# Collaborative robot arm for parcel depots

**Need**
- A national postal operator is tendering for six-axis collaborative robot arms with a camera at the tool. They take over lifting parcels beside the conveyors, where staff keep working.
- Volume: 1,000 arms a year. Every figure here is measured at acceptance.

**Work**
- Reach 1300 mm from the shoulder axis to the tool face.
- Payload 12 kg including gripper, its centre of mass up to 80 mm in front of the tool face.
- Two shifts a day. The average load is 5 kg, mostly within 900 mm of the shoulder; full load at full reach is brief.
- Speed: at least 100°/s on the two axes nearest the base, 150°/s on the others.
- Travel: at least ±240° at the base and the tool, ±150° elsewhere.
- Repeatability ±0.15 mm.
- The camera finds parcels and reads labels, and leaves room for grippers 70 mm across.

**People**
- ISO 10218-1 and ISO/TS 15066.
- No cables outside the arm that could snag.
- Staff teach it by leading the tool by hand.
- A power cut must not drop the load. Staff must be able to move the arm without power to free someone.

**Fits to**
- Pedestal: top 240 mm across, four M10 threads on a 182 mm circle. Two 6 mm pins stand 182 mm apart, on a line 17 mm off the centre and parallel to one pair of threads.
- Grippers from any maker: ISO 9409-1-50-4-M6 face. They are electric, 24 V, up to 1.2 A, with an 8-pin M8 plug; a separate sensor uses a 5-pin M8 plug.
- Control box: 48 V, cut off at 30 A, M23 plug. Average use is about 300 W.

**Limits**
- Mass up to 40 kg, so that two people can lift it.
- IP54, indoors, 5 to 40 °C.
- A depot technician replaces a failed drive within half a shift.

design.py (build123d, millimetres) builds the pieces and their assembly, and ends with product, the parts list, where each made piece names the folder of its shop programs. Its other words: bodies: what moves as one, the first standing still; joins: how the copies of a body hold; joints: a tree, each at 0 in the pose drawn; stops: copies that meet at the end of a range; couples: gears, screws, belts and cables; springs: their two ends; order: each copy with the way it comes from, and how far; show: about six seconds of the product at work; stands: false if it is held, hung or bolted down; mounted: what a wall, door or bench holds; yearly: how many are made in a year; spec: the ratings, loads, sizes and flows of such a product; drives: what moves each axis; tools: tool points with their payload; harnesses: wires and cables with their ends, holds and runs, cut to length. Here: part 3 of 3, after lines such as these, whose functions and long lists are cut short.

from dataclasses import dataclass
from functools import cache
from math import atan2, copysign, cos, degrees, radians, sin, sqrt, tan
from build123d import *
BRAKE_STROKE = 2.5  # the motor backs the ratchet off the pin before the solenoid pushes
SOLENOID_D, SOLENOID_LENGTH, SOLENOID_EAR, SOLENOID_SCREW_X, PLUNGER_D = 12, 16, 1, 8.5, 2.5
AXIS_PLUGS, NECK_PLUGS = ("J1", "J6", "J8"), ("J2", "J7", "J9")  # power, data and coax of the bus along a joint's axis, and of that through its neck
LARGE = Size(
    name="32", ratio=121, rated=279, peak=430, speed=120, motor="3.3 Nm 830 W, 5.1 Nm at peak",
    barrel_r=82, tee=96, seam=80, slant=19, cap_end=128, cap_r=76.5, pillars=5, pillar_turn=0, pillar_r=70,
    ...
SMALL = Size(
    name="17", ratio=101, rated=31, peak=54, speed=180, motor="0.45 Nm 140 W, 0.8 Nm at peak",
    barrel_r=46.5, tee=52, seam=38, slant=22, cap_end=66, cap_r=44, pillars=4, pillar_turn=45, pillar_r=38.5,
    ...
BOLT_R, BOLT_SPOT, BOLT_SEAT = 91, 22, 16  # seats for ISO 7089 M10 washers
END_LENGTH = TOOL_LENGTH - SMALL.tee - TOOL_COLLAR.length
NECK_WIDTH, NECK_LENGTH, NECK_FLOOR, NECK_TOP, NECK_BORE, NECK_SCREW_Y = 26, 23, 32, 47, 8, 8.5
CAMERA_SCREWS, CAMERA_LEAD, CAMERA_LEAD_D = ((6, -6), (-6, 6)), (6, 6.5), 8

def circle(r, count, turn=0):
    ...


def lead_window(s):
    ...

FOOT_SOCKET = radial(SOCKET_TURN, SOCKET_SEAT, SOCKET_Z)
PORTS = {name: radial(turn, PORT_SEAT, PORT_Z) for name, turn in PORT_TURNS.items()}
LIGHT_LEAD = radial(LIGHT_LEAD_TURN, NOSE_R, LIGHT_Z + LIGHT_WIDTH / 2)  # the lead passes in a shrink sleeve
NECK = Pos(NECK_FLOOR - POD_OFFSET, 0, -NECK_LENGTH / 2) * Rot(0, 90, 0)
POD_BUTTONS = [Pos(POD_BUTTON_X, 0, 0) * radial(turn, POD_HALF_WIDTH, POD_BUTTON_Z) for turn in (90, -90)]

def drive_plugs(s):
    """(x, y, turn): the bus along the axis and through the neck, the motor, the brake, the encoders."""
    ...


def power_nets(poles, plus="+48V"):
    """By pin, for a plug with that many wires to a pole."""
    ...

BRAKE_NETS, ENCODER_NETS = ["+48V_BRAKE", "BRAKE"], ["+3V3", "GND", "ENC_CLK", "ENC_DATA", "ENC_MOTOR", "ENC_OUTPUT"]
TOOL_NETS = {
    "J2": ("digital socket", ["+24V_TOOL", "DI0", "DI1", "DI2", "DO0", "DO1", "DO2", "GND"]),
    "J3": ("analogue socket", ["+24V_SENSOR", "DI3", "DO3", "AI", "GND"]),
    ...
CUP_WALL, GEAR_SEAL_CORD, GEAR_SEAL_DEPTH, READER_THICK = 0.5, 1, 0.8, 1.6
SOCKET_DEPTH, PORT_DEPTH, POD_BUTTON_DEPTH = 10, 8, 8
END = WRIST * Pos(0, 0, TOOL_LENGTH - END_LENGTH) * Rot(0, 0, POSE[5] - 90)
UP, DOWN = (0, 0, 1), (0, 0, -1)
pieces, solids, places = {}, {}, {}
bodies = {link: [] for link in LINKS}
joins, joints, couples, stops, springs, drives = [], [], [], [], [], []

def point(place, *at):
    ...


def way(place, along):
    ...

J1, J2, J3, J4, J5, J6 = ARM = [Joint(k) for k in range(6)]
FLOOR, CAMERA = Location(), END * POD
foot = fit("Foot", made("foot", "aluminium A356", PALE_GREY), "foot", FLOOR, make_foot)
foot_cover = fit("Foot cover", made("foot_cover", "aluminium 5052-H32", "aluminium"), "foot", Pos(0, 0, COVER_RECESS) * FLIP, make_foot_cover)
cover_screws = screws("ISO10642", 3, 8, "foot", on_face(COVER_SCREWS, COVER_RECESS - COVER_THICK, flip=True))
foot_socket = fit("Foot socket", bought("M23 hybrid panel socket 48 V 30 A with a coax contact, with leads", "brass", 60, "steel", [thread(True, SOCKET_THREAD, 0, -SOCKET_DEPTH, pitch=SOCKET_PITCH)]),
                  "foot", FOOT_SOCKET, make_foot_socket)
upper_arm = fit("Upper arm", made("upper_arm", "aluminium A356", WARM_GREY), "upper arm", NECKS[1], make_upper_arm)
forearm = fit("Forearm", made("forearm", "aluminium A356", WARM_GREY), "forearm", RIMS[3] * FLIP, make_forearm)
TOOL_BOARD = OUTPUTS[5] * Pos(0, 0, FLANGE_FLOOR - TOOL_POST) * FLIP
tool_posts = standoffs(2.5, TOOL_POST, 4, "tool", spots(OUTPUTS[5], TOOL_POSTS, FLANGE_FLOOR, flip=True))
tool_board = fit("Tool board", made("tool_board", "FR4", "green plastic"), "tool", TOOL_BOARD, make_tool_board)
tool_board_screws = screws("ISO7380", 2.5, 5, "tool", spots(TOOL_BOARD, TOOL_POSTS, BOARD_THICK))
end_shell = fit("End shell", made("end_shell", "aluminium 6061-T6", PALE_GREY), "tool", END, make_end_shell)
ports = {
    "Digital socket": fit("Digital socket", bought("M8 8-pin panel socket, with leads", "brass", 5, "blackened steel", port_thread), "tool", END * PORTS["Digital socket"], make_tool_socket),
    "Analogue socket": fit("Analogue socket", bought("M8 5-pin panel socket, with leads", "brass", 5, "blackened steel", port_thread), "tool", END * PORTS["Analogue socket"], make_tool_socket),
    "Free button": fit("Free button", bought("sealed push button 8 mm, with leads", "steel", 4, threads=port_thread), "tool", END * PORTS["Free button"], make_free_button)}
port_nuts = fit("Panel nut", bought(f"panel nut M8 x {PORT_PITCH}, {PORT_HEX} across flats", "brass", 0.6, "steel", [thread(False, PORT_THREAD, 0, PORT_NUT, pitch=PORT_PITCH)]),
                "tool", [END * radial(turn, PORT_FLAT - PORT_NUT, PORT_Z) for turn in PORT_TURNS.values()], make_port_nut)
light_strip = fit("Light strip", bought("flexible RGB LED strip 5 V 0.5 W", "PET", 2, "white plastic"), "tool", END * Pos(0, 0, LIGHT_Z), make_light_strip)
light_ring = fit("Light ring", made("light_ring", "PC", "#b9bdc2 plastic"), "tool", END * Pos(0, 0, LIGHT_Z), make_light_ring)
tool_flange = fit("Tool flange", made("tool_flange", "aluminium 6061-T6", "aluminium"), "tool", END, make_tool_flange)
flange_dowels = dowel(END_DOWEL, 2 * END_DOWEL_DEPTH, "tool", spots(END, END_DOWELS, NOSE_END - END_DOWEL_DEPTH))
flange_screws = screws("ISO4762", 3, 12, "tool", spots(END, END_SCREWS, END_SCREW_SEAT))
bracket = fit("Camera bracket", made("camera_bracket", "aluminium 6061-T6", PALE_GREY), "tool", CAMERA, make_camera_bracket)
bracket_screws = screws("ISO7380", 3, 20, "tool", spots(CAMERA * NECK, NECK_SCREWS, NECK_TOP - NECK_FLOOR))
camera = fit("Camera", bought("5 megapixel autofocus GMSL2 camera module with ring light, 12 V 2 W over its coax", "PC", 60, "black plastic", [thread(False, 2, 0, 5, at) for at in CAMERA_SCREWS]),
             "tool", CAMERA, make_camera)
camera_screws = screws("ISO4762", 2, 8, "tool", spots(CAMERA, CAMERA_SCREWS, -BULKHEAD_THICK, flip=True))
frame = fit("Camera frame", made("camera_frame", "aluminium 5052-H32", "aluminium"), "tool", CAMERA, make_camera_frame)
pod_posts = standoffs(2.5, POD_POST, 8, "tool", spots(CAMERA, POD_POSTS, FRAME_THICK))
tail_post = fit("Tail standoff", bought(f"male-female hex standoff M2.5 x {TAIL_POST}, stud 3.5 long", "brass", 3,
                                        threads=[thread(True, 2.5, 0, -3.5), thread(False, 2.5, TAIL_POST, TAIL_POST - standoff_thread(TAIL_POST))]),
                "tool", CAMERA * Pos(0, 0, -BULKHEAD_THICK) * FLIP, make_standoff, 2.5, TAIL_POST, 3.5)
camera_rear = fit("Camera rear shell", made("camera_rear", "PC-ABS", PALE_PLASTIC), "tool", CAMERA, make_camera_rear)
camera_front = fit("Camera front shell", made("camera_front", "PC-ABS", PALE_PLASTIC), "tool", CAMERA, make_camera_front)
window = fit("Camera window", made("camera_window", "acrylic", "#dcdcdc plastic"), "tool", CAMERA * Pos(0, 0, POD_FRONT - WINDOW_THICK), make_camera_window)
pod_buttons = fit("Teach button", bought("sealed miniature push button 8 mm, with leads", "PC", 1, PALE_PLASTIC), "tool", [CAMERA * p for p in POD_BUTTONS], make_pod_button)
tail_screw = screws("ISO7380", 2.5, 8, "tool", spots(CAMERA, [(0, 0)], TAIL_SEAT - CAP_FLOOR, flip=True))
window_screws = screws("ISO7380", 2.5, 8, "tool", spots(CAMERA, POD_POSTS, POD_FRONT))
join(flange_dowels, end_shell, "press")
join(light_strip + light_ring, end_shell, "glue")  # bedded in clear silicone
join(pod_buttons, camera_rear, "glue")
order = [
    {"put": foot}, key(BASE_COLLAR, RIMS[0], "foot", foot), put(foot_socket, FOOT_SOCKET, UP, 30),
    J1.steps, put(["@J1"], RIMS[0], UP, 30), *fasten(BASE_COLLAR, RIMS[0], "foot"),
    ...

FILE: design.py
# ================================================================ wiring
# Rails
#   48 V   from the control box through the foot socket, 6 A as a rule and cut off there at 30 A, from drive board to drive board and on to the tool board.
#          Shoulder and elbow together take 28 A at their ratings. The bus has five wires to a pole as far as J3, four behind the 20 A fuses of J3 and J4,
#          and one behind the 5 A fuses of J5 and J6; each brake has a 1 A fuse
#   STO    two lines of 48 V, 3 mA, each through a contact of its own, with test pulses that find a short. Without either, the gate drivers have no supply
#          and the brakes fall in. On the stop button the motors brake the arm; after 0.6 s the box opens both lines, and two contactors in the 48 V
#   PE     goes with the bus, and reaches each joint's metal through its board's screws
#   12 V   0.3 A, made on each drive board, for its gate drivers
#   3.3 V  0.4 A, made on each board, for its logic and encoders
#   24 V   1.5 A, made on the tool board, for a gripper on the digital socket, and 0.1 A for a sensor on the analogue one.
#          An electronic fuse holds the first to 1.7 A; the second has a resettable fuse of 0.35 A
#   5 V    0.1 A, made on the tool board, for the light ring
# In each joint the motor hangs on the bridge (plug J3), the brake solenoid on three switches in series (J4) and the encoder's reader on J5.
# The sockets, buttons and light ring hang on the tool board.
# The bus is of loose, slippery, fine-stranded wires that fill a fifth of the hollow shafts. Only the grommet behind a shaft grips it,
# so that a joint's turn spreads from there to the tie on the next board. All its plugs pass the shafts.
PHASE_WIRES = {"32": ("AWG18", 2), "25": ("AWG18", 1), "17": ("AWG22", 1)}  # wire, wires to a phase
BUS_PAIRS = (("TX", "RX", 2, 4, ("yellow", "orange")), ("RX", "TX", 4, 2, ("white", "blue")))  # EtherCAT: from, to, their first pins
COLOURS = ("red", "black", "yellow", "green", "blue", "white", "orange", "violet")
LENGTHS = {"32": dict(motor=140, brake=26, encoders=90, axis=(88, 54, 56), neck=(85, 55, 85)),
           "25": dict(motor=108, brake=26, encoders=72, axis=(42, 44, 56), neck=(50, 38, 45)),
           "17": dict(motor=85, brake=26, encoders=62, axis=(37, 40, 65), neck=(44, 35, 40))}
STRANDS = ("power", "data", "coax")
harnesses = []


def plug(board, ref, **more):
    return {"board": board[0], "ref": ref, **more}


def lead(copy, place, at, out, row, **more):
    return {"on": copy, "by": "lead", "at": point(place, *at), "out": way(place, out), "row": way(place, row), **more}


def fine_wires(nets, amps=0.1, unit="unit", first_pin=1):
    colours = ["black" if net == "GND" else "red" if net[0] == "+" else COLOURS[2 + k % 6] for k, net in enumerate(nets)]
    return [[net, f"{unit}.{k + 1}", f"board.{first_pin + k}", f"AWG28 silicone {colour}", amps if colour in ("red", "black") else 0.05]
            for k, (net, colour) in enumerate(zip(nets, colours))]


def unit_lead(name, after, unit, board, via, wires, **cover):
    harnesses.append({"name": name, "after": after, "ends": {"unit": unit, "board": board}, "runs": [{"via": ["unit", *via, "board"], **cover}], "wires": wires})


def joint_leads(j):
    s, plugs, lengths, over = j.s, drive_plugs(j.s), LENGTHS[j.s.name], j.s.board_z + j.s.arch + 2
    gauge, count = PHASE_WIRES[s.name]
    slot_z, edge_r = s.carrier_end - s.lead_slot + 1, s.board_r + 3.5
    phases = [[net, f"unit.{k}", f"board.{k}", f"{gauge} silicone {colour}", s.motor_amps / count]
              for k, (net, colour) in enumerate([("U", "red"), ("V", "white"), ("W", "black")] * count, 1)]
    unit_lead(f"{j.name} motor", j.stator[0], lead(j.stator[0], j.case, (0, 2.5 - s.stator_r, slot_z), (0, -1, 0), (1, 0, 0)), plug(j.board, "J3", after=j.board_screws[0]),
              [lengths["motor"], j.at(slot_z + 10, 0, -edge_r), j.at(s.board_z + 8, 0, -edge_r), j.at(over, 0, 4 - s.board_r)], phases)
    unit_lead(f"{j.name} brake", j.board[0], lead(j.solenoid[0], j.case, (SOLENOID_D / 2 - 1.2, s.pin_r, s.roof_top + SOLENOID_LENGTH), UP, (0, 1, 0)),
              plug(j.board, "J4"), [lengths["brake"], j.at(s.board_z + 18, 8, s.pin_r + 3)], fine_wires(BRAKE_NETS))
    x, y, _ = plugs["J5"]
    edge = circle(s.board_r + 2.5, 1, 196)[0]
    unit_lead(f"{j.name} encoders", j.board[0], lead(j.reader[0], j.case, (-s.reader_r, 0, s.roof_z - READER_THICK - 1.2), (-1, 0, 0), (0, 1, 0), pitch=1), plug(j.board, "J5"),
              [lengths["encoders"], point(j.case * lead_window(s), 0, 0, 1), j.at(s.board_z + 2, *edge), j.at(s.board_z + 15, (x + edge[0]) / 2, y)], fine_wires(ENCODER_NETS), cover="sleeve")


def coax(start, end, pin=1):
    """Its screen goes on through the plugs' shells."""
    return {"kind": "1xAWG32 spiral-screened 50 ohm torsion cable", "d": 1.13, "from": start, "to": end, "cores": [["CAMERA", str(pin), "1", "white", 0.2]]}


def bus_plugs(board, refs, coax_exit, **more):
    return [plug(board, refs[0], **more), plug(board, refs[1], **more), plug(board, refs[2], exit=coax_exit, **more)]


class BusEnd:
    """Three plugs on a board. Their strands, of these lengths and by these ways, meet at the hold, and the bundle goes onward from there."""

    coax_pin = 1

    def __init__(end, poles, plugs, lengths, ways, hold, onward):
        end.poles, end.plugs, end.lengths, end.ways, end.hold, end.onward = poles, plugs, lengths, ways, hold, onward

    def add_to(end, harness, side):
        harness["holds"][side] = end.hold
        for strand, plugged, free, via in zip(STRANDS, end.plugs, end.lengths, end.ways):
            harness["ends"][end.name(side, strand)] = plugged
            harness["runs"].append([end.name(side, strand), free, *via, side])

    def name(end, side, strand):
        return f"{side} {strand}"

    def data_pin(end, pin):
        return pin

    def power_pins(end, net):
        return [pin for pin, name in enumerate(power_nets(end.poles), 1) if name == net]


class SocketEnd(BusEnd):
    """The foot socket's own leads."""

    def __init__(end):
        end.poles, end.onward = LARGE.poles_in, []
        end.contacts = [*circle(7.5, len(power_nets(end.poles))), *circle(3.5, 6), (0, 0)]
        end.coax_pin = len(end.contacts)

    def add_to(end, harness, side):
        pins = {str(k): point(FOOT_SOCKET, x, y, -SOCKET_DEPTH) for k, (x, y) in enumerate(end.contacts, 1)}
        harness["ends"][side] = lead(foot_socket[0], FOOT_SOCKET, (0, 0, -SOCKET_DEPTH), DOWN, (0, 1, 0), pins=pins)

    def name(end, side, strand):
        return side

    def data_pin(end, pin):
        return len(power_nets(end.poles)) + pin


def at_the_axis(j, **more):
    s, plugs = j.s, drive_plugs(j.s)
    (px, py, _), (dx, dy, _), (cx, cy, _) = (plugs[ref] for ref in AXIS_PLUGS)
    ways = [j.at(s.board_z + s.arch, px / 2, py / 2)], [j.at(s.board_z + 18, dx / 2, dy / 2)], [j.at(s.board_z + 10, cx + 2, cy - 12), j.at(s.board_z + 17, cx / 2, -2)]
    grommet = {"by": j.grommet[0], "at": j.at(s.bell_top - 1), "along": way(j.case, UP), "after": j.grommet[0]}
    return BusEnd(s.poles_in if s.inlet is AXIS_PLUGS else s.poles_out, bus_plugs(j.board, AXIS_PLUGS, way(j.case, (0, -1, 0)), keyed="label AXIS", **more),
                  LENGTHS[s.name]["axis"], ways, grommet, [j.at(s.stack_z), j.at(-5)])


def at_the_neck(j, **more):
    """Tied to the first of the cap's pillars."""
    s, plugs = j.s, drive_plugs(j.s)
    (px, py, _), (dx, dy, _), (cx, cy, _) = (plugs[ref] for ref in NECK_PLUGS)
    x, y, _ = point(Rot(0, 0, s.pillar_turn), s.pillar_r - 0.5, -s.small - 3.4, 0)
    ways = ([j.at(s.board_z + s.arch, (px + x) / 2, (py + y) / 2)], [j.at(s.board_z + 18, (dx + x) / 2, (dy + y) / 2)],
            [j.at(s.board_z + 10, cx, cy + 8), j.at(s.board_z + 18, (cx + x) / 2, (cy + y) / 2 + 2)])
    tie = {"tie": j.pillars[0], "at": j.at(s.board_z + 3, x, y), "along": way(j.case, UP), **more}
    return BusEnd(s.poles_in if s.inlet is NECK_PLUGS else s.poles_out, bus_plugs(j.board, NECK_PLUGS, way(j.case, (0, 1, 0)), keyed="label NECK", **more),
                  LENGTHS[s.name]["neck"], ways, tie, [j.at(s.plate_top + 5, x + 6, y), j.at(s.tee + 8, j.h.neck)])


def at_the_tool():
    """Here nothing grips the bus, so that the strands share J6's travel."""
    ways = [point(TOOL_BOARD, 0, -9, 23)], [point(TOOL_BOARD, -7, -5, 20)], [point(TOOL_BOARD, 12, 2, 12), point(TOOL_BOARD, 5, 2, 21)]
    return BusEnd(SMALL.poles_out, bus_plugs(tool_board, AXIS_PLUGS, way(END, (0, 1, 0))), (29, 30, 62), ways, {"at": point(TOOL_BOARD, 0, 0, 14), "along": way(END, UP)}, [])


def bus(name, after, amps, start, end, length, **cover):
    poles, fused = min(start.poles, end.poles), start.poles < LARGE.poles_in
    (power_in, power_out), (data_in, data_out), (coax_in, coax_out) = ((start.name("in", strand), end.name("out", strand)) for strand in STRANDS)
    power = [["+48V_FUSED>" * (fused and net == "+48V") + net, f"{power_in}.{a}", f"{power_out}.{b}", f"AWG20 PTFE flex {colour}", amps / poles * (net != "PE")]
             for net, colour in (("+48V", "red"), ("GND", "black"), ("PE", "green-yellow")) for a, b in zip(start.power_pins(net), end.power_pins(net))]
    stop = [[net, f"{data_in}.{start.data_pin(pin)}", f"{data_out}.{pin}", f"AWG28 PTFE flex {colour}"] for net, pin, colour in (("STO_A", 1, "violet"), ("STO_B", 6, "grey"))]
    pairs = [{"kind": "2xAWG30 PTFE twisted pair torsion cable", "d": 1.2, "from": data_in, "to": data_out,
              "cores": [[f"B_{sent}{pole}>A_{taken}{pole}", str(start.data_pin(a + k)), str(b + k), colour] for k, (pole, colour) in enumerate(zip("PN", cores))]}
             for sent, taken, a, b, cores in BUS_PAIRS]
    harness = {"name": name, "after": after, "ends": {}, "holds": {}, "runs": [{"via": ["in", length, *start.onward, *end.onward[::-1], "out"], **cover}],
               "wires": power + stop, "cables": [*pairs, coax(coax_in, coax_out, start.coax_pin)]}
    start.add_to(harness, "in")
    end.add_to(harness, "out")
    harnesses.append(harness)


for joint in ARM:
    joint_leads(joint)

# A bus is plugged and tied in one joint, and its tail is drawn through the next as the two are put together
bus("Foot bus", "@J1", 30, SocketEnd(), at_the_axis(J1), 260)
bus("Shoulder bus", "@J1", 30, at_the_neck(J1), at_the_axis(J2, after="@J2"), 252)
bus("Upper arm bus", upper_arm[0], 28, at_the_neck(J2), at_the_neck(J3, after="@J3"), 660, cover="braid")
bus("Elbow bus", J4.board_screws[0], 17, at_the_axis(J3, after="@J4"), at_the_neck(J4), 260)
bus("Forearm bus", J5.board_screws[0], 7, at_the_axis(J4, after="@J5"), at_the_neck(J5), 580)
bus("Wrist bus", J6.board_screws[0], 4, at_the_axis(J5, after="@J6"), at_the_neck(J6), 190)
bus("Tool bus", tool_board_screws[0], 1, at_the_axis(J6), at_the_tool(), 136)

for (name, copy), ref, amps in zip(ports.items(), ("J2", "J3", "J4"), (1.5, 0.1, 0.05)):
    unit_lead(name, "@end module", lead(copy[0], END * PORTS[name], (0, 0, -PORT_DEPTH), DOWN, (0, 1, 0)), plug(tool_board, ref, keyed=f"label {ref}"), [36], fine_wires(TOOL_NETS[ref][1], amps))
unit_lead("Light ring", "@end module", lead(light_strip[0], END * LIGHT_LEAD, (0, 0, 0), DOWN, (0, 1, 0), by="solder", pitch=1), plug(tool_board, "J7"),
          [55], fine_wires(TOOL_NETS["J7"][1]), cover="sleeve")


def through_the_bracket(x, y):
    return [point(CAMERA * NECK, x, y, z) for z in (NECK_TOP - NECK_FLOOR + 2, -7)]


for ref, copy, place, side in zip(("J10", "J5"), pod_buttons, POD_BUTTONS, (1, -1)):
    name, nets = TOOL_NETS[ref]
    unit_lead(name.capitalize(), camera_screws[0], lead(copy, CAMERA * place, (0, 0, -POD_BUTTON_DEPTH), DOWN, (0, 1, 0)), plug(tool_board, ref, keyed=f"label {ref}", after="@end module"),
              [80, point(CAMERA, -2, 7 * side, -14), *through_the_bracket(1, 1.8 * side)], fine_wires(nets, 0.05), cover="sleeve")
harnesses.append({
    "name": "Camera", "after": camera_screws[0],
    "ends": {"camera": lead(camera[0], CAMERA, (*CAMERA_LEAD, 0), DOWN, (0, 1, 0)), "board": plug(tool_board, "J9", exit=way(END, (0, 1, 0)), after="@end module")},
    "runs": [{"via": ["camera", 90, point(CAMERA, 1, 6, -11), *through_the_bracket(-2, 0), "board"], "cover": "sleeve"}], "cables": [coax("camera", "board")]})


def copies(name):
    make, sizes = solids[name]
    piece = make(*sizes)
    return [place * piece for place in places[name]]


if __name__ == "__main__":
    assembly = Compound(children=[
        *copies("Brake hub 17"),  # Brake hub 17
        *copies("Brake hub 25"),  # Brake hub 25
        *copies("Brake hub 32"),  # Brake hub 32
        *copies("Brake nut 17"),  # Brake nut 17
        *copies("Brake nut 25"),  # Brake nut 25
        *copies("Brake nut 32"),  # Brake nut 32
        *copies("Brake spring 4"),  # Brake spring 4
        *copies("Brake spring 6"),  # Brake spring 6
        *copies("Cable tube 17"),  # Cable tube 17
        *copies("Cable tube 25"),  # Cable tube 25
        *copies("Cable tube 32"),  # Cable tube 32
        *copies("Camera bracket"),  # Camera bracket
        *copies("Camera frame"),  # Camera frame
        *copies("Camera front shell"),  # Camera front shell
        *copies("Camera rear shell"),  # Camera rear shell
        *copies("Camera window"),  # Camera window
        *copies("Cap 17"),  # Cap 17
        *copies("Cap 25"),  # Cap 25
        *copies("Cap 32"),  # Cap 32
        *copies("Cap gasket 17"),  # Cap gasket 17
        *copies("Cap gasket 25"),  # Cap gasket 25
        *copies("Cap gasket 32"),  # Cap gasket 32
        *copies("Catch pin 4"),  # Catch pin 4
        *copies("Catch pin 6"),  # Catch pin 6
        *copies("Deck 17"),  # Deck 17
        *copies("Deck 25"),  # Deck 25
        *copies("Deck 32"),  # Deck 32
        *copies("Drive board 17"),  # Drive board 17
        *copies("Drive board 25"),  # Drive board 25
        *copies("Drive board 32"),  # Drive board 32
        *copies("Encoder bell 17"),  # Encoder bell 17
        *copies("Encoder bell 25"),  # Encoder bell 25
        *copies("Encoder bell 32"),  # Encoder bell 32
        *copies("End plate 17"),  # End plate 17
        *copies("End plate 25"),  # End plate 25
        *copies("End plate 32"),  # End plate 32
        *copies("End shell"),  # End shell
        *copies("Foot"),  # Foot
        *copies("Foot band 159"),  # Foot band 159
        *copies("Foot cover"),  # Foot cover
        *copies("Forearm"),  # Forearm
        *copies("J1 housing"),  # J1 housing
        *copies("J2 housing"),  # J2 housing
        *copies("J3 housing"),  # J3 housing
        *copies("J4 housing"),  # J4 housing
        *copies("J5 housing"),  # J5 housing
        *copies("J6 housing"),  # J6 housing
        *copies("Light ring"),  # Light ring
        *copies("Motor carrier 17"),  # Motor carrier 17
        *copies("Motor carrier 25"),  # Motor carrier 25
        *copies("Motor carrier 32"),  # Motor carrier 32
        *copies("Motor shaft 17"),  # Motor shaft 17
        *copies("Motor shaft 25"),  # Motor shaft 25
        *copies("Motor shaft 32"),  # Motor shaft 32
        *copies("Output flange 17"),  # Output flange 17
        *copies("Output flange 25"),  # Output flange 25
        *copies("Output flange 32"),  # Output flange 32
        *copies("Output flange J6"),  # Output flange J6
        *copies("Ratchet 17"),  # Ratchet 17
        *copies("Ratchet 25"),  # Ratchet 25
        *copies("Ratchet 32"),  # Ratchet 32
        *copies("Release button"),  # Release button
        *copies("Seam band 115"),  # Seam band 115
        *copies("Seam band 126"),  # Seam band 126
        *copies("Seam band 70"),  # Seam band 70
        *copies("Seam band 88"),  # Seam band 88
        *copies("Shoulder band 159"),  # Shoulder band 159
        *copies("Tool board"),  # Tool board
        *copies("Tool flange"),  # Tool flange
        *copies("Upper arm"),  # Upper arm
        *copies("Analogue socket"),  # Analogue socket
        *copies("Bearing inner ring 17"),  # Bearing inner ring 17
        *copies("Bearing inner ring 25"),  # Bearing inner ring 25
        *copies("Bearing inner ring 32"),  # Bearing inner ring 32
        *copies("Bearing outer ring 17"),  # Bearing outer ring 17
        *copies("Bearing outer ring 25"),  # Bearing outer ring 25
        *copies("Bearing outer ring 32"),  # Bearing outer ring 32
        *copies("Brake plunger"),  # Brake plunger
        *copies("Brake solenoid"),  # Brake solenoid
        *copies("Button screw M2.5x5"),  # Button screw M2.5x5
        *copies("Button screw M2.5x8"),  # Button screw M2.5x8
        *copies("Button screw M3x20"),  # Button screw M3x20
        *copies("Button screw M3x5"),  # Button screw M3x5
        *copies("Button screw M3x8"),  # Button screw M3x8
        *copies("Cable grommet 17"),  # Cable grommet 17
        *copies("Cable grommet 25"),  # Cable grommet 25
        *copies("Cable grommet 32"),  # Cable grommet 32
        *copies("Camera"),  # Camera
        *copies("Circlip 17"),  # Circlip 17
        *copies("Circlip 25"),  # Circlip 25
        *copies("Circlip 32"),  # Circlip 32
        *copies("Circular spline 17"),  # Circular spline 17
        *copies("Circular spline 25"),  # Circular spline 25
        *copies("Circular spline 32"),  # Circular spline 32
        *copies("Countersunk screw M3x8"),  # Countersunk screw M3x8
        *copies("Countersunk screw M4x10"),  # Countersunk screw M4x10
        *copies("Crossed roller inner ring 17"),  # Crossed roller inner ring 17
        *copies("Crossed roller inner ring 25"),  # Crossed roller inner ring 25
        *copies("Crossed roller inner ring 32"),  # Crossed roller inner ring 32
        *copies("Crossed roller outer ring 17"),  # Crossed roller outer ring 17
        *copies("Crossed roller outer ring 25"),  # Crossed roller outer ring 25
        *copies("Crossed roller outer ring 32"),  # Crossed roller outer ring 32
        *copies("Digital socket"),  # Digital socket
        *copies("Disc spring 17"),  # Disc spring 17
        *copies("Disc spring 25"),  # Disc spring 25
        *copies("Disc spring 32"),  # Disc spring 32
        *copies("Dowel 2x8"),  # Dowel 2x8
        *copies("Dowel 3x12"),  # Dowel 3x12
        *copies("Dowel 3x24"),  # Dowel 3x24
        *copies("Dowel 3x6"),  # Dowel 3x6
        *copies("Dowel 3x8"),  # Dowel 3x8
        *copies("Dowel 4x14"),  # Dowel 4x14
        *copies("Dowel 4x32"),  # Dowel 4x32
        *copies("Dowel 4x8"),  # Dowel 4x8
        *copies("Dowel 5x20"),  # Dowel 5x20
        *copies("Dowel 5x40"),  # Dowel 5x40
        *copies("Encoder reader 17"),  # Encoder reader 17
        *copies("Encoder reader 25"),  # Encoder reader 25
        *copies("Encoder reader 32"),  # Encoder reader 32
        *copies("Flexspline 17"),  # Flexspline 17
        *copies("Flexspline 25"),  # Flexspline 25
        *copies("Flexspline 32"),  # Flexspline 32
        *copies("Foot socket"),  # Foot socket
        *copies("Free button"),  # Free button
        *copies("Friction lining 17"),  # Friction lining 17
        *copies("Friction lining 25"),  # Friction lining 25
        *copies("Friction lining 32"),  # Friction lining 32
        *copies("Light strip"),  # Light strip
        *copies("Lip seal 105x111x3"),  # Lip seal 105x111x3
        *copies("Lip seal 147x155x4"),  # Lip seal 147x155x4
        *copies("Lip seal 15x21x3"),  # Lip seal 15x21x3
        *copies("Lip seal 22x28x4"),  # Lip seal 22x28x4
        *copies("Lip seal 28x35x4"),  # Lip seal 28x35x4
        *copies("Lip seal 60x66x3"),  # Lip seal 60x66x3
        *copies("Lip seal 78x84x3"),  # Lip seal 78x84x3
        *copies("Long brake plunger"),  # Long brake plunger
        *copies("Long brake solenoid"),  # Long brake solenoid
        *copies("Motor encoder ring 17"),  # Motor encoder ring 17
        *copies("Motor encoder ring 25"),  # Motor encoder ring 25
        *copies("Motor encoder ring 32"),  # Motor encoder ring 32
        *copies("O-ring 122x1"),  # O-ring 122x1
        *copies("O-ring 45x1"),  # O-ring 45x1
        *copies("O-ring 60x1"),  # O-ring 60x1
        *copies("O-ring 64x1"),  # O-ring 64x1
        *copies("O-ring 84x1"),  # O-ring 84x1
        *copies("O-ring 91x1"),  # O-ring 91x1
        *copies("Output encoder ring 17"),  # Output encoder ring 17
        *copies("Output encoder ring 25"),  # Output encoder ring 25
        *copies("Output encoder ring 32"),  # Output encoder ring 32
        *copies("Panel nut"),  # Panel nut
        *copies("Preload spring 17"),  # Preload spring 17
        *copies("Preload spring 25"),  # Preload spring 25
        *copies("Preload spring 32"),  # Preload spring 32
        *copies("Rotor 17"),  # Rotor 17
        *copies("Rotor 25"),  # Rotor 25
        *copies("Rotor 32"),  # Rotor 32
        *copies("Sealing washer M2.5"),  # Sealing washer M2.5
        *copies("Sealing washer M3"),  # Sealing washer M3
        *copies("Set screw M2x2.5"),  # Set screw M2x2.5
        *copies("Socket screw M2x5"),  # Socket screw M2x5
        *copies("Socket screw M2x8"),  # Socket screw M2x8
        *copies("Socket screw M3x12"),  # Socket screw M3x12
        *copies("Socket screw M3x16"),  # Socket screw M3x16
        *copies("Socket screw M3x25"),  # Socket screw M3x25
        *copies("Socket screw M4x20"),  # Socket screw M4x20
        *copies("Socket screw M4x35"),  # Socket screw M4x35
        *copies("Socket screw M5x30"),  # Socket screw M5x30
        *copies("Socket screw M5x45"),  # Socket screw M5x45
        *copies("Standoff M2.5x20"),  # Standoff M2.5x20
        *copies("Standoff M2.5x22"),  # Standoff M2.5x22
        *copies("Standoff M2.5x45"),  # Standoff M2.5x45
        *copies("Standoff M2.5x55"),  # Standoff M2.5x55
        *copies("Standoff M3x100"),  # Standoff M3x100
        *copies("Standoff M3x22"),  # Standoff M3x22
        *copies("Standoff M3x45"),  # Standoff M3x45
        *copies("Stator 17"),  # Stator 17
        *copies("Stator 25"),  # Stator 25
        *copies("Stator 32"),  # Stator 32
        *copies("Tail standoff"),  # Tail standoff
        *copies("Teach button"),  # Teach button
        *copies("Tube bearing inner ring 17"),  # Tube bearing inner ring 17
        *copies("Tube bearing inner ring 25"),  # Tube bearing inner ring 25
        *copies("Tube bearing inner ring 32"),  # Tube bearing inner ring 32
        *copies("Tube bearing outer ring 17"),  # Tube bearing outer ring 17
        *copies("Tube bearing outer ring 25"),  # Tube bearing outer ring 25
        *copies("Tube bearing outer ring 32"),  # Tube bearing outer ring 32
        *copies("Wave generator 17"),  # Wave generator 17
        *copies("Wave generator 25"),  # Wave generator 25
        *copies("Wave generator 32"),  # Wave generator 32
    ])

product = {
    "name": "Six-axis collaborative robot arm with a tool camera",
    "yearly": 1000,
    "pieces": pieces, "bodies": bodies, "joins": joins, "joints": joints, "couples": couples, "stops": stops, "springs": springs, "drives": drives,
    "harnesses": harnesses, "order": order,
    "tools": [{"on": tool_flange[0], "at": point(END, 0, 0, END_LENGTH), "payload_kg": 12}],
    "stands": False, "mounted": foot,
    "show": [
        {"move": {j.brake_body: BRAKE_STROKE for j in ARM}, "seconds": 0.3},
        {"move": {"J1": -35, "J2": -62, "J3": 5, "J5": -35, "J6": 90}, "seconds": 1.4},
        {"move": {"J1": 30, "J2": -25, "J3": 20, "J4": 90, "J5": 20, "J6": -45}, "seconds": 1.3},
        {"move": {"J1": 100, "J2": -55, "J3": -12, "J4": 0, "J5": -25, "J6": -180}, "seconds": 1.4},
        {"move": {j.name: 0 for j in ARM}, "seconds": 1.7},
        {"move": {j.brake_body: 0 for j in ARM}, "seconds": 0.3}],
    "spec": {"grams": 33000, "volts": 48, "watts": 300, "ip": 54, "mates": [[tool_flange[0], "PCD 50"], [foot[0], f"PCD {2 * BOLT_R}"]]},
}
